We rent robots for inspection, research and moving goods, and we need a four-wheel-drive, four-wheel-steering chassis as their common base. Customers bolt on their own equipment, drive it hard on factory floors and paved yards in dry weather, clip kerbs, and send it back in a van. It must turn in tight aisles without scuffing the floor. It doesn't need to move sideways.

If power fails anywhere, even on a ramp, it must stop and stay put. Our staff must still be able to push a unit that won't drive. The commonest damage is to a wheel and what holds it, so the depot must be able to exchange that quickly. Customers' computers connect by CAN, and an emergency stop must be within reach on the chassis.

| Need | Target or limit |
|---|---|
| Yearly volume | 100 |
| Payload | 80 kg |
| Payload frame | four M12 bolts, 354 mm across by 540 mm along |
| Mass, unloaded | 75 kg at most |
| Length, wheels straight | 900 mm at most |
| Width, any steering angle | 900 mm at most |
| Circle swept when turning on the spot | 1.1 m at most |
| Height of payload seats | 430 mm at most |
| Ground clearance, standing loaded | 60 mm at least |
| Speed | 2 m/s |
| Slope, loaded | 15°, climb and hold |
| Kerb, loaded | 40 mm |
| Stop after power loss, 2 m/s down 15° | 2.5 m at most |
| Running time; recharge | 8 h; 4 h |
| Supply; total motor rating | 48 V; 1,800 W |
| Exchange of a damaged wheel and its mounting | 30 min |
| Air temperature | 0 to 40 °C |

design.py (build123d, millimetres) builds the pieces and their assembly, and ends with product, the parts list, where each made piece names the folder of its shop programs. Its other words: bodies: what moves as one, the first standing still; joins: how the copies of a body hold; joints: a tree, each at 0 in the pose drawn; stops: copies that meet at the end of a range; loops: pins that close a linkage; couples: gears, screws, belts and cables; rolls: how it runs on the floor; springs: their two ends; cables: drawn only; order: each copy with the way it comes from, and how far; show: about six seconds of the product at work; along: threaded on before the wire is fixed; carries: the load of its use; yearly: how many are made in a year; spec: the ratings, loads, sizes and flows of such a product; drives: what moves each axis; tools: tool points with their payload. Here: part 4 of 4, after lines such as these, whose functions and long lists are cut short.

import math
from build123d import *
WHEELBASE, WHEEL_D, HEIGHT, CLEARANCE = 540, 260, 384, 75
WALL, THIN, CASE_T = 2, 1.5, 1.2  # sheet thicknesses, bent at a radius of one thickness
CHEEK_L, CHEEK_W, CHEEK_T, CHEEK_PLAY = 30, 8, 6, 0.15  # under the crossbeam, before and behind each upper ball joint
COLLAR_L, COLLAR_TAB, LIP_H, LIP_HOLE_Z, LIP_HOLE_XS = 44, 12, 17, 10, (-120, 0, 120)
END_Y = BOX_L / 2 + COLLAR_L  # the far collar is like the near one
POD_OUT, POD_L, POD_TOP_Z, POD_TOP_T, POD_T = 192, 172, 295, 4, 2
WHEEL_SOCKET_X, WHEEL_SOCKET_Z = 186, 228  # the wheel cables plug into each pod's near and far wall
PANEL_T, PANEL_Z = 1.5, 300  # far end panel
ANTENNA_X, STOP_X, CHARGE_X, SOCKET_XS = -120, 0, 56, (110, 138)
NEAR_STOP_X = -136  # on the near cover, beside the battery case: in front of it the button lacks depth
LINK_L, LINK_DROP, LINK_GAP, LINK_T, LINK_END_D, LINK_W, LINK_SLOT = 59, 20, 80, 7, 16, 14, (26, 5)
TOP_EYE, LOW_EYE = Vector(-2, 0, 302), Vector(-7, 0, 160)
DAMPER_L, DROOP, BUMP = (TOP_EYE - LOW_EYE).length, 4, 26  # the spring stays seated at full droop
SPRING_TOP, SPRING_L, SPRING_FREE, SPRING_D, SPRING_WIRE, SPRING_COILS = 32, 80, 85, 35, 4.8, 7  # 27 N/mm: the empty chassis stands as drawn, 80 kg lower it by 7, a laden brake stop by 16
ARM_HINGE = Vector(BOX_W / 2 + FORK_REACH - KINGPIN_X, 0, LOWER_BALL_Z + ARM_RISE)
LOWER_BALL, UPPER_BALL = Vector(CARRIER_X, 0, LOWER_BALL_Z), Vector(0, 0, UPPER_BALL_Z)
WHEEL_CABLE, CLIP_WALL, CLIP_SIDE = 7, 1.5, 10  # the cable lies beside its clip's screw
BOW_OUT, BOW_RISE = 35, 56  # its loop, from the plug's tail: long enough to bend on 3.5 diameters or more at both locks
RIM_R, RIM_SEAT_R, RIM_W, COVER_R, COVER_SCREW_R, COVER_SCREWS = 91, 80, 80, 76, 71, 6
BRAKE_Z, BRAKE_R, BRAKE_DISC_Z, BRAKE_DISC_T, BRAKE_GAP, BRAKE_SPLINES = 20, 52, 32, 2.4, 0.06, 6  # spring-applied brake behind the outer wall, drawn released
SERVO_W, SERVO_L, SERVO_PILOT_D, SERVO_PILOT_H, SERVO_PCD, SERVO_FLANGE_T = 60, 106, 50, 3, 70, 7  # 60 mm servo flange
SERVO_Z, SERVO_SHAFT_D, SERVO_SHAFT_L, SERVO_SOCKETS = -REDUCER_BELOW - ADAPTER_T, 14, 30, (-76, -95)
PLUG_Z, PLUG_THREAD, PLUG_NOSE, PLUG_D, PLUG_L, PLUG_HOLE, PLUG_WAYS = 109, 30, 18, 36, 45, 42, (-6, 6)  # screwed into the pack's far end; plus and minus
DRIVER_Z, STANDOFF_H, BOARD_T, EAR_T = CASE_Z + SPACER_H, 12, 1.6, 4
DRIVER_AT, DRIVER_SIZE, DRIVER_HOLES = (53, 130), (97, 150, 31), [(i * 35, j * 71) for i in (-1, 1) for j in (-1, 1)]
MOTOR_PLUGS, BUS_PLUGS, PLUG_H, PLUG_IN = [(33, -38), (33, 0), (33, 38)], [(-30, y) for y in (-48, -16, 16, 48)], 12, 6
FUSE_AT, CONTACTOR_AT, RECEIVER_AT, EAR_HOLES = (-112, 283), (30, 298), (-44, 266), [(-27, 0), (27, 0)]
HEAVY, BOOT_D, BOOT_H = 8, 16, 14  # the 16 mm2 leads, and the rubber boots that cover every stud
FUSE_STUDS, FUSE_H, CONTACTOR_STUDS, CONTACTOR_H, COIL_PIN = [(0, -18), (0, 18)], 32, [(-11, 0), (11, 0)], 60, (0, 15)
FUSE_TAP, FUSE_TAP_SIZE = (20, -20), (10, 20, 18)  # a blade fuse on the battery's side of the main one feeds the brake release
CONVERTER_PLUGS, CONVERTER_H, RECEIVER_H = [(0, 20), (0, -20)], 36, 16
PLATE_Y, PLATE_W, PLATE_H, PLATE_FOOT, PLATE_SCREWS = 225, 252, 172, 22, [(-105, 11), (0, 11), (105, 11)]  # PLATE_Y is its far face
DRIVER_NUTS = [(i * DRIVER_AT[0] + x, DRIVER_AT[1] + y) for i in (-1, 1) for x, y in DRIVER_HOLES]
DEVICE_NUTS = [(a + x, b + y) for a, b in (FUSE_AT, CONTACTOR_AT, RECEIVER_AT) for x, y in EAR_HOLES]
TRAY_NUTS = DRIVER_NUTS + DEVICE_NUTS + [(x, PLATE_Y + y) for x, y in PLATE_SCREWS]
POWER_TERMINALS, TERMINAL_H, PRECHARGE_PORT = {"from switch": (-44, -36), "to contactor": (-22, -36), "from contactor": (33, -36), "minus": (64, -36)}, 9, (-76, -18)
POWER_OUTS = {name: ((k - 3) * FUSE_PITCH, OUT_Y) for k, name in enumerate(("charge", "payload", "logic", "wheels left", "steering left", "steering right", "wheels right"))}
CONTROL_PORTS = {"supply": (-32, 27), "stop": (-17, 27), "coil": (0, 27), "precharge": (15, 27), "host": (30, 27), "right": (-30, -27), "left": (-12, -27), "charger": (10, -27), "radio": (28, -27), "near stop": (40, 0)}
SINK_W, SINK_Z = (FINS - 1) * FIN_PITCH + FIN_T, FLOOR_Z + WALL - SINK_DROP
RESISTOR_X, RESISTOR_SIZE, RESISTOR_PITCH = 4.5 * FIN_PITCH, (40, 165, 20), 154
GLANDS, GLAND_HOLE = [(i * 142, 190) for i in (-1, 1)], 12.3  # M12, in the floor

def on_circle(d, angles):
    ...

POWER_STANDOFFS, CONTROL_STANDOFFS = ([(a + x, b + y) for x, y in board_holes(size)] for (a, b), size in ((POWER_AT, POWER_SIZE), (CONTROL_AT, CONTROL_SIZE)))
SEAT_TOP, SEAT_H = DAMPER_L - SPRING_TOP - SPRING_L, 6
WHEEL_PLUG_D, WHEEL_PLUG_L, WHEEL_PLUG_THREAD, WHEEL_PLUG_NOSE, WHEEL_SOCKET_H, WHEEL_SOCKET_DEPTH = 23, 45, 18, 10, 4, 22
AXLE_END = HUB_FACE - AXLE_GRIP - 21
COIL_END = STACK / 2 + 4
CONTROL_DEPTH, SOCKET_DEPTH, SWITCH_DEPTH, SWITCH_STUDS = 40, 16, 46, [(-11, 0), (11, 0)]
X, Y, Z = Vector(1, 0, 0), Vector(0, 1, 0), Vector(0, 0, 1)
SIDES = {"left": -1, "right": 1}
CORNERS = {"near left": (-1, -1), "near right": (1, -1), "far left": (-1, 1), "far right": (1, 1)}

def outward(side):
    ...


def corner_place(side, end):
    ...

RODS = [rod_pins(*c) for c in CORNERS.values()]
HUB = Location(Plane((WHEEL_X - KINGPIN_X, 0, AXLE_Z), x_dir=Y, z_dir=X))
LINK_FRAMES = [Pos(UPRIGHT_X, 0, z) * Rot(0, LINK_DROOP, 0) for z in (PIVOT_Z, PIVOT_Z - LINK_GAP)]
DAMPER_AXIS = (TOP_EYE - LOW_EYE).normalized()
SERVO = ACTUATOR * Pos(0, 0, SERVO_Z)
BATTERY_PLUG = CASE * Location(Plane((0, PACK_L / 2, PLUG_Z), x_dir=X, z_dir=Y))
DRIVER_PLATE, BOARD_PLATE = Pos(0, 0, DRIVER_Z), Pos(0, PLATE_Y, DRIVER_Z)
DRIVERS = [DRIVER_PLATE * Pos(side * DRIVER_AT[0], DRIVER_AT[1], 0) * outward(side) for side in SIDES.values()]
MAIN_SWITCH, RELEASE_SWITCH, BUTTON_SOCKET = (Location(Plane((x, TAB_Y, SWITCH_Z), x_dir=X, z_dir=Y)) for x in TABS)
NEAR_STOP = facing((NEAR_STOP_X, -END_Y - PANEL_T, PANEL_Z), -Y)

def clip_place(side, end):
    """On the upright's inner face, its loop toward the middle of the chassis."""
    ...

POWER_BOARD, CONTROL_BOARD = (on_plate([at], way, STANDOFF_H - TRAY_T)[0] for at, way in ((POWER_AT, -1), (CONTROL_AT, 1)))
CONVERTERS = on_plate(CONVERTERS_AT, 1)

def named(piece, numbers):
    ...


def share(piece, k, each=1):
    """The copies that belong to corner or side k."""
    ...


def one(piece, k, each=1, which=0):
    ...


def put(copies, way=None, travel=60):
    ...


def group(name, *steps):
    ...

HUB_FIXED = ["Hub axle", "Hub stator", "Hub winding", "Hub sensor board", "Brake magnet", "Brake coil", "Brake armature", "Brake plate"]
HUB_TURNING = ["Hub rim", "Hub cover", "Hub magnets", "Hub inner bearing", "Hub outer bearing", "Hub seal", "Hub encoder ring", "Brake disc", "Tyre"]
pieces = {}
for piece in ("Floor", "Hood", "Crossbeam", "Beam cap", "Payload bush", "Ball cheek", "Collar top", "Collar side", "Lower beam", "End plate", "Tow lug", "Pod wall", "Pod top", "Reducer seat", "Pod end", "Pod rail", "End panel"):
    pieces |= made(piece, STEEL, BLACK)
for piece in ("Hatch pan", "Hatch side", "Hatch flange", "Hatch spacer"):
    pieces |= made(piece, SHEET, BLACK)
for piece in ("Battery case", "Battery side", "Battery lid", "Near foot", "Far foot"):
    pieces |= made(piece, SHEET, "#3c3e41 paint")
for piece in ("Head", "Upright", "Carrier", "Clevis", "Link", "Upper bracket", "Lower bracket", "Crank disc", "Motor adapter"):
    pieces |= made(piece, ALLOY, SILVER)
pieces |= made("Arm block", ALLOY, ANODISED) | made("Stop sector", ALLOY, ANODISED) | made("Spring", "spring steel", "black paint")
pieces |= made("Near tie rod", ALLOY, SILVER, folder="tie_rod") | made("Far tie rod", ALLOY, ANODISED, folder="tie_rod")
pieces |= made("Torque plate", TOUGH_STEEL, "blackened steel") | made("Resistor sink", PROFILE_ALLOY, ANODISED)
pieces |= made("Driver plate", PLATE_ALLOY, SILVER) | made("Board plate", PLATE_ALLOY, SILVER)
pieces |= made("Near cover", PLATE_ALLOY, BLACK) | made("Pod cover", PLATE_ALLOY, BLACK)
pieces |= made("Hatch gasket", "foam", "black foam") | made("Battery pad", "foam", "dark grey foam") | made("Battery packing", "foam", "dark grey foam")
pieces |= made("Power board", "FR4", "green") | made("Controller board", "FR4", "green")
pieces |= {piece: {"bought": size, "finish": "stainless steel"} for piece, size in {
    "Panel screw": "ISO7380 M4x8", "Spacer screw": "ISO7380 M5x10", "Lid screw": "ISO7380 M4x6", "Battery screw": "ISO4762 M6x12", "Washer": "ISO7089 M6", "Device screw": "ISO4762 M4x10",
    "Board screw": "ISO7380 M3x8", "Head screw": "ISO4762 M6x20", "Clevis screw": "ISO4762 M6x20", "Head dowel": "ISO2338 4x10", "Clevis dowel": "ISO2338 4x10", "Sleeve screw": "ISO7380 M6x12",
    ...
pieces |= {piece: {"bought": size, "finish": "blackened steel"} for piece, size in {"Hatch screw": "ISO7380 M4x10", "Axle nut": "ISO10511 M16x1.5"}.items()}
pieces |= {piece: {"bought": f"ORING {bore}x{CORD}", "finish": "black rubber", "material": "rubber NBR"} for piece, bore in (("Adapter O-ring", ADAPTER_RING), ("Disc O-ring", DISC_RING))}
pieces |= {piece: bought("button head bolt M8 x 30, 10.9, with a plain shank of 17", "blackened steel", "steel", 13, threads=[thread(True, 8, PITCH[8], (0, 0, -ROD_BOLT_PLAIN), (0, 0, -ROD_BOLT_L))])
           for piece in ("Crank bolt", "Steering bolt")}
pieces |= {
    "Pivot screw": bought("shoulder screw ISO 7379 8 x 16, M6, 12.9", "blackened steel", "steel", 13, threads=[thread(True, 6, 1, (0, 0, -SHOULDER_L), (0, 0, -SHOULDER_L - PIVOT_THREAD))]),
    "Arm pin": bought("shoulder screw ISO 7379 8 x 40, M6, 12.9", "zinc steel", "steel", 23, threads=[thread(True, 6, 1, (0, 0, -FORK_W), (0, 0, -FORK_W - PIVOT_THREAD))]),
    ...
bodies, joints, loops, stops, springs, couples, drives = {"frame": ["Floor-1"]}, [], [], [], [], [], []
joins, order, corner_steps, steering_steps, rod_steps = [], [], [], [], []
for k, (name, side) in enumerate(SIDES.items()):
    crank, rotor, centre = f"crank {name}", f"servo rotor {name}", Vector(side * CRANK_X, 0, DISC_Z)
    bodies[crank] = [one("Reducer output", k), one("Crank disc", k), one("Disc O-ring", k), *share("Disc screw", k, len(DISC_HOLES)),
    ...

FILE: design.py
for k, (name, (side, end)) in enumerate(CORNERS.items()):
    place, out, fore = corner_place(side, end), side * X, side * Y
    at = lambda point: (place * Pos(point)).position
    upright, carrier, wheel, arm, rod = (f"{body} {name}" for body in ("upright", "carrier", "wheel", "lower arm", "tie rod"))
    damper, piston, axis = f"damper {name}", f"piston {name}", at(TOP_EYE) - at(LOW_EYE)
    pivots, bushes, links = share("Pivot screw", k, 8), share("Link bush", k, 16), share("Link", k, 4)
    upper, lower = ([one(part, k, 2, which) for part in ("Ball housing", "Ball stud", "Ball boot")] for which in (0, 1))
    tie = one("Near tie rod", k) if end < 0 else one("Far tie rod", k - 2)
    ends, balls, jam_nuts = ([one(f"{where} rod {part}", k) for where in ("Crank", "Arm")] for part in ("end", "ball", "nut"))
    crank_pin, arm_pin = RODS[k]
    cones, plates, plate_dowels = named("Rod spacer", (k + 1, k + 5)), share("Torque plate", k, 2), share("Torque dowel", k, 2)
    turning = [*(one(part, k) for part in HUB_TURNING), *share("Hub screw", k, COVER_SCREWS)]
    # A boot goes with its stud
    bodies[upright] = [*(one(part, k) for part in ("Head", "Upright", "Cable clip", "Clip screw", "Steering bolt", "Buffer")), *share("Head screw", k, 4), *share("Head dowel", k, 2),
                       *pivots[::2], *upper[1:], one("Sleeve pin", k, 2), one("Sleeve screw", k, 2), balls[1], cones[1]]
    bodies[carrier] = [*(one(part, k) for part in ("Carrier", "Clevis", "Axle nut", *HUB_FIXED)), *share("Clevis screw", k, 2), *share("Clevis dowel", k, 2),
                       *plates, *plate_dowels, *pivots[1::2], *lower[1:], one("Sleeve pin", k, 2, 1), one("Sleeve screw", k, 2, 1)]
    bodies[wheel] = turning
    bodies[arm] = [one("Arm block", k), *share("Arm bush", k, 2), lower[0], one("Shank nut", k, 2, 1)]
    bodies[damper], bodies[piston] = [one("Damper body", k)], [one("Damper rod", k), one("Spring seat", k)]
    bodies[rod] = [tie, *ends, *jam_nuts]
    joints.append({"name": f"steer {name}", "type": "ball", "on": "frame", "moves": upright, "at": at(UPPER_BALL), "axis": (at(UPPER_BALL) - at(LOWER_BALL)).normalized()})
    for n, level in enumerate(("upper", "lower")):
        pair, inner, outer = f"{level} links {name}", at(LINK_FRAMES[n].position), at((LINK_FRAMES[n] * Pos(LINK_L, 0, 0)).position)
        bodies[pair] = links[2 * n:2 * n + 2] + bushes[8 * n:8 * n + 8]  # two separate links that swing alike
        joints.append({"name": pair, "type": "hinge", "on": upright, "moves": pair, "at": inner, "axis": fore})
        if level == "upper":
            joints.append({"name": carrier, "type": "hinge", "on": pair, "moves": carrier, "at": outer, "axis": fore})
        else:
            loops.append({"between": [pair, carrier], "at": outer, "axis": fore})
    joints += [{"name": wheel, "type": "hinge", "on": carrier, "moves": wheel, "at": at(HUB.position), "axis": -X},
               {"name": arm, "type": "hinge", "on": "frame", "moves": arm, "at": at(ARM_HINGE), "axis": fore},
               {"name": damper, "type": "hinge", "on": upright, "moves": damper, "at": at(TOP_EYE), "axis": fore},
               {"name": f"suspension {name}", "type": "slide", "on": damper, "moves": piston, "at": at(LOW_EYE), "axis": axis.normalized(), "range": [-DROOP, BUMP]},
               {"name": rod, "type": "ball", "on": f"crank {name.split()[1]}", "moves": rod, "at": crank_pin, "axis": Z}]
    loops += [{"between": [piston, carrier], "at": at(LOW_EYE), "axis": fore},
              {"between": [arm, carrier], "type": "ball", "at": at(LOWER_BALL), "axis": Z},
              {"between": [rod, upright], "type": "ball", "at": arm_pin, "axis": Z}]
    stops += [{"joint": f"suspension {name}", "at": travel, "between": [one("Damper rod", k), one("Damper body", k)]} for travel in (-DROOP, BUMP)]
    springs.append({"copy": one("Spring", k), "from": [piston, at(LOW_EYE + DAMPER_AXIS * SEAT_TOP)], "to": [damper, at(TOP_EYE - DAMPER_AXIS * SPRING_TOP)]})
    # 15 degrees at full load take 14 N m. The motors brake in service; without power the 20 N m spring brakes stop and hold the chassis, which takes 13 N m a wheel there
    drives.append({"joint": wheel, "by": [one("Hub stator", k), one("Hub magnets", k)], "rated": 15, "peak": 35, "speed": 882, "brake": True})
    joins += [[bush, links[n // 4], "press"] for n, bush in enumerate(bushes)] + [[bush, one("Arm block", k), "press"] for bush in share("Arm bush", k, 2)]
    joins += [[dowel, one(part, k), "press"] for part in ("Head", "Clevis") for dowel in share(f"{part} dowel", k, 2)] + [[dowel, one("Carrier", k), "press"] for dowel in plate_dowels]
    joins += [[one("End plate", k), one("Lower beam", k // 2), "weld"], [one("Hatch spacer", k), "Hatch flange-1", "weld"]]
    joins += [[piece, one("Crossbeam", k // 2), "weld"] for piece in (one("Beam cap", k), one("Payload bush", k), *share("Ball cheek", k, 2))]
    joins += [[nut, "Hood-1", "press"] for nut in share("Clinch nut M6", k, 2)]
    down, arm_axis, along = -axis.normalized(), (at(ARM_HINGE) - at(LOWER_BALL)).normalized(), (arm_pin - crank_pin).normalized()
    corner_steps += [
        put(one("Wheel socket", k), end * Y), {"put": [one("Wheel socket nut", k)], "path": [Y * end * -40, out * 70, Z * -120]}, put(one("Lower bracket", k), out), put(share("Fork screw", k, 2), out),
        group(f"strut {name}", put([one("Damper body", k), one("Damper rod", k)]), put(one("Spring", k), down, 130), put(one("Spring seat", k), down)),
        group(f"block {name}", put(one("Arm block", k)), put(one("Arm bush", k, 2), -fore), put(one("Arm bush", k, 2, 1), fore)),
        group(f"arm {name}", put(lower), put(one("Shank nut", k, 2, 1), arm_axis), put(f"@block {name}", arm_axis)),
        group(f"top joint {name}", put(upper), put(one("Shank nut", k, 2), -out), put(one("Upper bracket", k), -out)),
        group(f"motor {name}", put([*(one(part, k) for part in HUB_FIXED), *turning[:len(HUB_TURNING)]]), put(share("Hub screw", k, COVER_SCREWS), -out)),  # it comes with its cover screwed on
        group(f"hub {name}", put(one("Clevis", k)), put(share("Clevis dowel", k, 2), out), put(one("Carrier", k), out), put(share("Clevis screw", k, 2), out),
              put(plate_dowels, out), put(plates[0], -out), put(plates[1], out), put(f"@motor {name}", out), put(one("Axle nut", k), -out), put(f"@arm {name}", -Z)),
        *[group(f"link {name} {n + 1}", put(link), put(bushes[4 * n:4 * n + 2], fore * (1 - 2 * (n % 2))), put(bushes[4 * n + 2:4 * n + 4], fore * (2 * (n % 2) - 1))) for n, link in enumerate(links)],
        group(f"corner {name}", put(one("Head", k)), put(one("Buffer", k), -Z), put(share("Head dowel", k, 2), -out), put(one("Upright", k), -out), put(share("Head screw", k, 4), -out),
              put(one("Cable clip", k), -out), put(one("Clip screw", k), -out), put(f"@strut {name}", down, 150), put(one("Sleeve pin", k, 2), -fore), put(one("Sleeve screw", k, 2), fore),
              put(f"@hub {name}", out, 150), put(one("Sleeve pin", k, 2, 1), -fore), put(one("Sleeve screw", k, 2, 1), fore),
              *[step for n in range(4) for step in (put(f"@link {name} {n + 1}", fore * (2 * (n % 2) - 1)), put(pivots[2 * n:2 * n + 2], fore * (2 * (n % 2) - 1)))],
              put(f"@top joint {name}", Z)),
        {"put": [f"@corner {name}"], "path": [Z * -(CHEEK_T + 1), out * 200]}, put(share("Bracket screw", k, 2), out, 90), put(one("Arm pin", k), -fore), put(one("Washer", k), fore), put(one("Arm nut", k), fore),
        put(one("Wheel plug", k), end * Y, 30)]
    rod_steps += [
        group(f"crank end {name}", put([ends[0], balls[0]]), put(jam_nuts[0], along)),
        group(f"arm end {name}", put([ends[1], balls[1]]), put(jam_nuts[1], -along)),
        group(rod, put(tie), put(f"@crank end {name}", -along), put(f"@arm end {name}", along)),
        put(cones, Z), put(f"@{rod}", Z), put([one("Crank bolt", k), one("Steering bolt", k)], Z)]

joins += [["Battery pad-1", "Battery lid-1", "glue"], ["Hatch gasket-1", "Hatch flange-1", "glue"], ["CAN adapter-1", "Crossbeam-2", "rests"]]
joins += [[foam, wall, "glue"] for foam, wall in zip(share("Battery packing", 0, 4), ("Battery case-1", "Battery case-1", *share("Battery side", 0, 2)))]
# MIG fillet and stitch welds, made in a jig before the powder coat; from inside where the upper brackets lie
joins += [["Hood-1", "Floor-1", "weld"], ["Hatch pan-1", "Hatch flange-1", "weld"], ["Near foot-1", "Battery case-1", "weld"], ["Far foot-1", "Battery case-1", "weld"]]
for k in range(2):
    joins += [[one(a, k), b, "weld"] for a, b in (
        ("Crossbeam", "Hood-1"), ("Collar top", one("Crossbeam", k)), ("Lower beam", "Floor-1"), ("Tow lug", "Lower beam-1"), ("Pod wall", "Hood-1"), ("Pod top", "Hood-1"),
        ("Pod top", one("Pod wall", k)), ("Reducer seat", one("Pod top", k)), ("Pod end", one("Pod wall", k)), ("Pod end", one("Pod top", k)), ("Pod rail", "Hood-1"), ("Battery side", "Battery case-1"),
        ("Hatch side", "Hatch pan-1"), ("Hatch side", "Hatch flange-1"))]
    joins += [[plate, other, "weld"] for plate in share("Collar side", k, 2) for other in ("Hood-1", "Floor-1", one("Collar top", k))]
ON_TRAY, ON_PLATE, ON_POWER = len(DRIVER_NUTS + DEVICE_NUTS), len(TRAY_NUTS), len(POWER_STANDOFFS)
device_screws, m4_nuts = share("Device screw", 0, ON_PLATE + 4), share("Clinch nut M4", 0, ON_PLATE + 8)
standoffs, board_screws = (share(piece, 0, ON_POWER + len(CONTROL_STANDOFFS)) for piece in ("Standoff", "Board screw"))
floor_nuts, case_nuts, tray_nuts, plate_nuts = named("Clinch nut M6", range(9, 13)), m4_nuts[:4], m4_nuts[4:-4], m4_nuts[-4:]
for nuts, sheet in ((floor_nuts + share("Sink standoff", 0, 4), "Floor-1"), (case_nuts, "Battery case-1"), (tray_nuts + share("Spacer", 0, 4), "Driver plate-1"), (plate_nuts + standoffs, "Board plate-1"),
                    (share("Hatch nut", 0, 4), "Hood-1"), *((share("Pod nut", k, 4), one("Pod wall", k)) for k in range(2)),
                    *((share("Lip nut", 2 * k, 3), "Floor-1") for k in range(2)), *((share("Lip nut", 2 * k + 1, 3), one("Collar top", k)) for k in range(2))):
    joins += [[nut, sheet, "press"] for nut in nuts]  # clinched: the sheet flows into a groove in the shank

# Screws, studs and bolts in tapped holes are set with medium thread locker; shanks and rod ends have jam nuts, axles and arm pins locking nuts
LIFT = Z * (LIP_H - WALL + 1)  # over a collar's lower lip
order = [
    put("Hood-1"), put(share("Hatch nut", 0, 4), -Z), *[put(share("Clinch nut M6", k, 2), -side * X) for k, (side, _) in enumerate(CORNERS.values())],
    group("floor", put("Floor-1"), put(floor_nuts, -Z), put(share("Sink standoff", 0, 4), Z), put(share("Lip nut", 0, 3), Y), put(share("Lip nut", 2, 3), -Y)), put("@floor", -Z),
    *[step for k in range(2) for step in (group(f"beam {k + 1}", put(one("Crossbeam", k)), put(share("Payload bush", k, 2) + share("Ball cheek", k, 4), -Z)), put(f"@beam {k + 1}", Z))],
    *[step for k, way in enumerate((-1, 1)) for step in (
        group(f"collar top {k + 1}", put(one("Collar top", k)), put(share("Lip nut", 2 * k + 1, 3), -way * Y)),
        put(share("Collar side", k, 2), way * Y), put(f"@collar top {k + 1}", Z), put(named("Beam cap", (k + 1, k + 3)), way * X),
        group(f"lower beam {k + 1}", put(one("Lower beam", k)), put(one("End plate", k, 2), -X), put(one("End plate", k, 2, 1), X)), put(f"@lower beam {k + 1}", -Z),
        group(f"pod {k + 1}", put(one("Pod wall", k)), put(share("Pod nut", k, 4), Z)), put(f"@pod {k + 1}", way * X), put(one("Pod end", k), way * X),
        group(f"pod top {k + 1}", put(one("Pod top", k)), put(one("Reducer seat", k), -Z)), put(f"@pod top {k + 1}", Z), put(one("Pod rail", k), Z))],
    put(share("Tow lug", 0, 2), -Y), *corner_steps, *steering_steps, *rod_steps,
    group("sink", put("Resistor sink-1"), put(share("Brake resistor", 0, 2), Z), put(share("Resistor screw", 0, 4), -Z), put(share("Resistor nut", 0, 4), Z)),  # on heat paste
    put("@sink", -Z), put(share("Sink screw", 0, 4), -Z), {"put": share("Gland", 0, 2), "path": [Z * 40, Y * 200]}, put(share("Gland nut", 0, 2), -Z),
    group("board plate", put("Board plate-1"), put(plate_nuts + standoffs[ON_POWER:], -Y), put(standoffs[:ON_POWER], Y)),
    group("electronics", put("Driver plate-1"), put(tray_nuts, -Z), put(share("Spacer", 0, 4), Z), put("Main switch-1", -Y), put("Switch nut-1", Y), put("Release switch-1", Y), put("Switch nut-3", -Y), put("Panel socket-3", Y), put("Socket nut-4", -Y),
          *[put([one("Wheel driver", k), *share("Motor plug", k, 3), *share("Bus plug", k, len(BUS_PLUGS))], Z) for k in range(2)],
          put(["Fuse block-1", "Contactor-1", "Receiver-1"], Z), put(device_screws[:ON_TRAY], Z), put("@board plate", Z), put(device_screws[ON_TRAY:ON_PLATE], Z),
          put("Power board-1", -Y), put(board_screws[:ON_POWER], -Y), put(["Controller board-1", *share("Converter", 0, 2)], Y), put(board_screws[ON_POWER:] + device_screws[ON_PLATE:], Y)),
    {"put": ["@electronics"], "path": [LIFT, Y * 330]}, put(share("Spacer screw", 0, 4), -Z),
    group("lid", put("Battery lid-1"), put("Battery pad-1", -Z)),
    group("battery", put("Battery case-1"), put(case_nuts[:2], Y), put(case_nuts[2:], -Y), put("Battery side-1", -X), put("Battery side-2", X), put("Near foot-1", -Y), put("Far foot-1", Y),
          *[{"put": [foam], "path": [way * 20, Z * 180]} for foam, way in zip(share("Battery packing", 0, 4), (Y, -Y, X, -X))], put("Battery pack-1", Z, 200),
          put("@lid", Z), put(named("Lid screw", (1, 2)), -Y), put(named("Lid screw", (3, 4)), Y)),
    {"put": ["@battery"], "path": [LIFT, Y * -420]},
    *[{"put": copies, "path": [Z * 40, Y * -60]} for copies in (named("Washer", (5, 6)), named("Battery screw", (1, 2)))],
    put(named("Washer", (7, 8)), Z, 240), put(named("Battery screw", (3, 4)), Z, 240),
    {"put": ["Battery plug-1"], "path": [Y * 60, Z * 150]},
    group("panel", put("End panel-1"), put(["Stop button-1", "Antenna-1", "Charge socket-1", *share("Panel socket", 0, 2)], Y),
          put(["Switch nut-2", "Charge nut-1", *share("Socket nut", 0, 3)], -Y), put("Charge cap-1", Y)),
    put("@panel", Y), put(share("Panel screw", 1, 6), Y),
    group("near cover", put("Near cover-1"), put("Stop button-2", -Y), put("Switch nut-4", Y)), put("@near cover", -Y), put(share("Panel screw", 0, 6), -Y),
    group("hatch", put("Hatch flange-1"), put("Hatch pan-1", Z), put("Hatch side-1", -X), put("Hatch side-2", X), put(share("Hatch spacer", 0, 4), -Z), put("Hatch gasket-1", -Z)),
    put("@hatch", Z), put(share("Hatch screw", 0, 4), Z),
    put(["CAN adapter-1", "CAN terminal-1"], Z)]


def bent(d, *corners):
    """Points and directions of a cable on the frame that runs through corners, bent at 3.1 diameters."""
    corners = [Vector(c) for c in corners]
    ways = [(b - a).normalized() for a, b in zip(corners, corners[1:])]
    through = [["frame", corners[0], ways[0]]]
    for corner, come, go in zip(corners[1:], ways, ways[1:]):
        lead = 3.1 * d * math.tan(math.radians(come.get_angle(go)) / 2)
        through += [["frame", corner - come * lead, come], ["frame", corner + go * lead, go]]
    return through + [["frame", corners[-1], ways[-1]]]


def cable(d, colour, *corners):
    return {"d": d, "finish": f"{colour} rubber", "through": bent(d, *corners)}


def twin(d, *corners):
    """A red and a black lead side by side, from the two poles of a plug on the power board."""
    shifts = (X, X + Z, Z - Y, -Y)
    return [cable(d, colour, *[Vector(corner) + shift * apart for corner, shift in zip(corners, shifts)]) for colour, apart in (("red", 3.6), ("black", -3.6))]


def spot(place, point, z):
    return (place * Pos(*point, z)).position


def on_tray(at, point, z):
    return spot(DRIVER_PLATE * Pos(*at), point, z)


def hanging(socket, y, low):
    """Corners of a service loop that hangs from y down to low and rises to a socket, so that the panel comes 200 off."""
    return (socket.X, y, low), (socket.X, y + 38, low), (socket.X, y + 38, socket.Z), socket


def over_plate(out, z):
    """Corners from a plug of the power board up to the height z, above the plate's top edge."""
    return out, out - Y * 36, (out.X, out.Y - 36, z)


WINDOW_Z, DRIVER_LANE, SERVO_LANE, WHEEL_LANE = 208, 218, 126, 141
fuse_in, fuse_out = (on_tray(FUSE_AT, stud, FUSE_H - BOOT_H / 2) for stud in FUSE_STUDS)
contactor_in, contactor_out = (on_tray(CONTACTOR_AT, stud, CONTACTOR_H - BOOT_H / 2) for stud in CONTACTOR_STUDS)
switch_in, switch_out = (spot(MAIN_SWITCH, stud, BOOT_H / 2 - SWITCH_DEPTH) for stud in SWITCH_STUDS)
coil = on_tray(CONTACTOR_AT, COIL_PIN, CONTACTOR_H - 6)
(logic_in, logic_out), (payload_in, payload_out) = ([spot(converter, plug, CONVERTER_H) for plug in CONVERTER_PLUGS] for converter in CONVERTERS)
port = {name: spot(CONTROL_BOARD, point, BOARD_T) for name, point in CONTROL_PORTS.items()}
outlet = {name: spot(POWER_BOARD, point, BOARD_T) for name, point in (POWER_OUTS | {"precharge": PRECHARGE_PORT}).items()}
terminal = {name: spot(POWER_BOARD, point, BOARD_T + TERMINAL_H) for name, point in POWER_TERMINALS.items()}
plus, minus = (spot(BATTERY_PLUG, (x, 0), -PLUG_NOSE - 3) for x in PLUG_WAYS)
stop = Vector(STOP_X, END_Y + PANEL_T - CONTROL_DEPTH, PANEL_Z)
near_stop = spot(NEAR_STOP, (0, 0), -CONTROL_DEPTH)
charge, host, payload, antenna = (Vector(x, END_Y + PANEL_T - SOCKET_DEPTH, PANEL_Z) for x in (CHARGE_X, *SOCKET_XS, ANTENNA_X))
tap = on_tray(FUSE_AT, FUSE_TAP, 11) + X * FUSE_TAP_SIZE[0] / 2 - Y * 6
release_in, release_out, interlock = (spot(RELEASE_SWITCH, point, -CONTROL_DEPTH) for point in ((-5, 4), (5, 4), (0, -5)))
button_in, button_out = (spot(BUTTON_SOCKET, (x, 0), -SOCKET_DEPTH) for x in (-3, 3))

release_left, release_right = (max((spot(driver, point, DRIVER_SIZE[2] + PLUG_H) for point in BUS_PLUGS), key=lambda v: v.Y) for driver in DRIVERS)
radio, radio_in = (on_tray(RECEIVER_AT, (x, 0), RECEIVER_H) for x in (-10, 10))


def from_window(name):
    """Corners through the plate's window and up to the ring lug on a terminal."""
    lug = terminal[name] - Y * HEAVY / 2
    return (lug.X, PLATE_Y + 18, WINDOW_Z), (lug.X, lug.Y, WINDOW_Z), lug


# Rails
# 48 V battery (54.8 V on charge): 47 A with all motors at their rating, losses counted, and 101 A at their peak, which the drives limit to 2 s. In 16 mm2 leads:
#   battery plug > 80 A fuse > main switch > power board's switched rail > contactor > its drive bus, all on M5 terminals; minus returns from the board to the plug. The body carries no current.
#   F4 and F7, 40 A, 6 mm2: left and right wheel driver, 18 A rated, 43 A peak. Each feeds a near and a far hub motor: one cable, plugged at the pod, with 3 phases (15 A, 30 A peak), 2 brake, 5 Hall and 2 encoder cores.
#   F5 and F6, 15 A, 2 x 1.5 mm2: left and right steering servo, 5 A rated, 7.5 A at the limit of 70 N m, with drive and multi-turn encoder built in.
# 48 V on the switched rail, ahead of the contactor:
#   F3, 3 A > logic converter > 12 V, 1 A: controller board and contactor coil. 5 V from the controller board, 0.1 A: radio receiver.
#   F2, 3 A > payload converter > 12 V, 5 A: payload socket. A short there leaves the logic alone.
#   Charge socket, 10 A on 30 A contacts > 2 x 1.5 mm2 > F1, 15 A > blocking diodes > this rail: the capped socket is never live from the pack. The charger gives 55.3 V.
#     Its plug bridges the two pilot pins; the controller then keeps the contactor open.
#   Relay K1 > 22 ohms > bus: the controller precharges the drives for 1 s, closes the contactor and opens K1.
# Stop: 12 V > both stop buttons' first contacts, in series > contactor coil, the switch of K1's coil and both drivers' enable inputs. With no delay, and whatever the controller does, the bus is cut and the brakes fall in.
#   The second contacts, in series too, tell the controller; the contactor's auxiliary contact tells it of welded main contacts, and it then won't start.
# Brakes: 48 V, 0.3 A each, and half of both once they are open, from the drivers' brake outputs, which need the bus and the enable input. A blown fuse, a pulled plug or the key applies them too.
#   They stop 160 kg from 2 m/s in 0.6 m on the level, and in 2 m down 15 degrees.
#   When a driver falls silent on CAN, the controller opens the contactor, so that all four fall in.
# Brake release, 48 V, 1.2 A, 0.75 mm2: battery's side of the 80 A fuse > 3 A fuse > release switch's NO contact > button socket > both drivers' release inputs, which feed the brake coils directly.
#   Staff plug in a button on a 2 m lead, 60 V DC 3 A, which closes this circuit only while it is held.
#   It needs no key, contactor, stop button or controller. The switch's NC contact lies in the contactor coil's lead, so the drives are dead while the chassis is pushed.
#   The controller stops driving with 5% left in the pack, which frees the brakes for an hour; with a dead pack, a supply at the charge socket does, through the key.
# Braking by the motors charges the pack. Above 56.5 V each driver's chopper switches in its 3.3 ohm resistor: 1900 W together for a stop, 200 W for long, which warms their sink by 80 K;
#   with a full pack the controller limits the speed downhill to that. Each resistor's thermal switch goes to its driver in the same lead, and the chassis stops on its brakes if one opens.
# CAN: controller > wheel driver > servo on each side, ended in the servos; a second CAN port goes to the host socket.
# On the controller board each pin-out has its own plug series or pin count, so no lead fits a wrong socket; only the two CAN leads to the drives are alike, and the two stop leads, which are in series.
# Payload, host and button socket have two, three and four pins, so no plug fits another's socket; they are drawn alike
# Cables end on their terminals and sockets without the lugs and plugs that they carry, and but for the heavy ones each holds all its cores
cables = [
    cable(HEAVY, "red", plus, plus + Y * 106, (-66, 185, WINDOW_Z), (-66, 240, WINDOW_Z), fuse_in),
    cable(HEAVY, "black", minus, minus + Y * 106, terminal["minus"] - Y * 38, terminal["minus"]),
    cable(HEAVY, "red", fuse_out, switch_in),
    cable(HEAVY, "red", switch_out, switch_out - Y * 18, *from_window("from switch")),
    cable(HEAVY, "red", contactor_in, contactor_in - Y * 23, *from_window("to contactor")),
    cable(HEAVY, "red", contactor_out, contactor_out - Y * 28, *from_window("from contactor")),
    cable(4, "black", *over_plate(outlet["logic"], 339), (logic_in.X, 275, 339), (logic_in.X, 275, logic_in.Z), logic_in),
    cable(4, "black", *over_plate(outlet["payload"], 345), (payload_in.X, 275, 345), (payload_in.X, 275, payload_in.Z), payload_in),
    cable(6, "orange", *over_plate(outlet["charge"], 353), (outlet["charge"].X, 266, 353), (charge.X, 266, 353), *hanging(charge + Z * 2, 266, 232)),
    cable(2.5, "grey", port["charger"], port["charger"] + Y * 50, (-78, 322, 232), (charge.X, 320, 232), charge + (0, -9.5, -4), charge - Z * 4),
    cable(4, "black", payload_out, payload_out + Y * 16, (payload_out.X, 277, 215), (payload.X, 277, 215), *hanging(payload, 277, 180)),
    cable(3, "black", logic_out, logic_out + Y * 11, port["supply"] + Y * 24, port["supply"]),
    cable(4, "black", port["coil"], port["coil"] + Y * 60, (port["coil"].X, 296, 262), coil + Z * 47, coil),
    cable(3, "black", port["precharge"], port["precharge"] + Y * 14, port["precharge"] + (0, 14, 30), (-100, 199, 339), (-100, 199, outlet["precharge"].Z), outlet["precharge"] - Y * 12.4, outlet["precharge"]),
    cable(4, "yellow", port["stop"], port["stop"] + Y * 42, (port["stop"].X, 278, 226), (stop.X, 288, 226), stop - Y * 17, stop),
    # Its loop beside the battery case lets the near cover come 200 off
    cable(4, "yellow", port["near stop"], port["near stop"] + Y * 16, port["near stop"] + (-28, 16, 0), (NEAR_STOP_X, -130, 282), (NEAR_STOP_X, -130, 165), (NEAR_STOP_X, -270, 165), near_stop + Y * 35.5, near_stop),
    cable(4, "grey", port["host"], port["host"] + Y * 52, (port["host"].X, 288, 335), (host.X, 288, 335), (host.X, 266, 300), *hanging(host, 266, 225)),
    cable(2.5, "red", tap, tap + X * 8, (-68, 247.5, tap.Z), (release_in.X, 247.5, tap.Z), (release_in.X, 272, release_in.Z), release_in),
    cable(2.5, "blue", release_out, release_out - Y * 14.5, (button_in.X, 285, button_in.Z), button_in),
    cable(2.5, "blue", button_out, (button_out.X, 254, button_out.Z), (20, 254, 190), (20, 238, DRIVER_LANE), (release_right.X, release_right.Y + 3, DRIVER_LANE), release_right + Y * 3),
    cable(2.5, "blue", release_right - Y * 3, release_right + (0, -3, 24), release_left + (0, -3, 24), release_left - Y * 3),
    cable(3, "yellow", interlock, interlock - Y * 13, (interlock.X, interlock.Y - 13, 240), (coil.X + 16, coil.Y - 6, 240), coil + (3, 0, 14), coil + X * 2),
    cable(3, "grey", port["radio"], port["radio"] + Y * 18, radio + Z * 36, radio),
    cable(2, "black", radio_in, radio_in + Z * 12, (-72, 282, 196), (antenna.X, 280, 240), *hanging(antenna, 280, 205))]
for k, (name, side) in enumerate(SIDES.items()):
    top = DRIVER_SIZE[2] + PLUG_H
    near_plug, supply_plug, far_plug = sorted((spot(DRIVERS[k], point, top) for point in MOTOR_PLUGS), key=lambda v: v.Y)
    bus_out, bus_in, chopper, _ = sorted((spot(DRIVERS[k], point, top) for point in BUS_PLUGS), key=lambda v: v.Y)
    servo_power, servo_bus = (spot(outward(side) * SERVO, (-SERVO_W / 2 - 9, 0), z) for z in SERVO_SOCKETS)
    to_driver, to_servo, bus = outlet[f"wheels {name}"], outlet[f"steering {name}"], port[name]
    resistor = Vector(side * (RESISTOR_X + RESISTOR_SIZE[0] / 2), GLANDS[k][1], SINK_Z + 6)
    cables += [
        *twin(5, to_driver, to_driver - Y * 50, (supply_plug.X, supply_plug.Y, 296), supply_plug),
        cable(6, "red", to_servo, to_servo - Y * 70, (side * SERVO_LANE, 50, to_servo.Z), (side * SERVO_LANE, 0, 270), (side * SERVO_LANE, 0, servo_power.Z), servo_power),
        cable(4, "grey", bus, bus + Y * (24 + 3 * side), (side * 7, 256 + 3 * side, DRIVER_LANE + 2), (side * 7, 165, DRIVER_LANE), (bus_in.X, bus_in.Y, DRIVER_LANE), bus_in),
        cable(4, "grey", bus_out, (bus_out.X, bus_out.Y, DRIVER_LANE), (side * 120, 22, DRIVER_LANE), (side * 175, 22, 185), (side * 200, 22, servo_bus.Z), (side * 225, 0, servo_bus.Z), servo_bus),
        cable(5, "white", chopper, (chopper.X, chopper.Y, 262), (*GLANDS[k], 262), (*GLANDS[k], resistor.Z), resistor)]
    for end, plug, lane_z in ((-1, near_plug, WHEEL_SOCKET_Z + 18), (1, far_plug, WHEEL_SOCKET_Z)):
        corner, out = f"{'near' if end < 0 else 'far'} {name}", side * X
        hub, clip = corner_place(side, end) * HUB, (clip_place(side, end) * Pos(CLIP_SIDE, 0, WHEEL_CABLE / 2 + CLIP_WALL)).position
        wall = Vector(side * WHEEL_SOCKET_X, end * POD_L / 2, WHEEL_SOCKET_Z)
        tail, back = wall + Y * end * (WHEEL_SOCKET_H + WHEEL_PLUG_L), wall - Y * end * WHEEL_SOCKET_DEPTH
        bow = tail + (0, end * BOW_OUT, BOW_RISE)  # it pays out at full lock
        cables += [{"d": WHEEL_CABLE, "finish": "black rubber", "through": [
            [f"carrier {corner}", spot(hub, (0, 0), -24), -out], [f"carrier {corner}", spot(hub, (0, 0), AXLE_END), -out],
            [f"upright {corner}", clip - Z * 50, Z], [f"upright {corner}", clip + Z * 6, Z], ["frame", bow, -Z], ["frame", tail, -end * Y]]},
            cable(WHEEL_CABLE, "black", back, (back.X, end * 30, back.Z), (side * WHEEL_LANE, end * 30, (back.Z + lane_z) / 2), (side * WHEEL_LANE, plug.Y, lane_z), (plug.X, plug.Y, lane_z), plug)]
        for d, colour, lane, way_out in ((2, "yellow", -1.5, (-1, 39)), (1.2, "grey", 2, (19, 22))):  # phases and sensor leads, from the axle's bore
            through = [(spot(hub, (lane, 0), -24), out), (spot(hub, (lane, 10), -16), Z), (spot(hub, way_out, -COIL_END), (spot(hub, way_out, 0) - spot(hub, (0, 0), 0)).normalized())]
            cables.append({"d": d, "finish": f"{colour} rubber", "through": [[f"carrier {corner}", point, way] for point, way in through]})
        web_hole = on_circle(43, [120])[0]  # the brake's lead passes a hole of the stator carrier
        through = [(spot(hub, (0.5, -2), -24), out), (spot(hub, (0.5, 12), -12), Z), (spot(hub, web_hole, -2), out), (spot(hub, web_hole, BRAKE_Z), out)]
        cables.append({"d": 1.5, "finish": "blue rubber", "through": [[f"carrier {corner}", point, way] for point, way in through]})


def steered(left, right):
    """Crank angles."""
    angles = {"left": left, "right": right}
    return {**{f"crank {name}": angle for name, angle in angles.items()}, **{f"suspension {name}": abs(angles[name.split()[1]]) / 12 for name in CORNERS}}


SPIN = 39.5  # crank angle that sets the wheels at 47 degrees, their axes through the middle
WHEELS = [f"wheel {name}" for name in CORNERS]
product = {
    "name": "Four-wheel-steering robot chassis", "yearly": 100,
    "pieces": pieces, "bodies": bodies, "joins": joins, "joints": joints, "loops": loops, "stops": stops, "couples": couples, "springs": springs, "drives": drives, "cables": cables, "order": order,
    "rolls": {"along": Y, "wheels": [[wheel, one("Tyre", k)] for k, wheel in enumerate(WHEELS)]},
    "tools": [{"on": "Hood-1", "at": (0, 0, HEIGHT), "payload_kg": 80}],  # over the deck's middle; the payload lies across both crossbeams, which are welded to the hood
    "carries": [{"on": ["Crossbeam-1", "Crossbeam-2"], "newtons": 785}],
    "show": [{"move": {"roll": 400}, "seconds": 1.2},
             {"move": {"suspension near left": BUMP - 2, "suspension far right": BUMP - 2}, "seconds": 0.6},
             {"move": steered(-25, -16), "seconds": 1},
             {"move": steered(-SPIN, SPIN), "seconds": 1.2},
             {"move": steered(0, 0), "seconds": 1},
             {"move": {"roll": 0}, "seconds": 1.2}],
    "spec": {"size": [None, 800, None], "grams": 75000, "volts": 48, "watts": 1800, "mates": [["Payload bush-1", "M12"]]},  # all six motors at their rating; the mean over a shift is 135 W
}
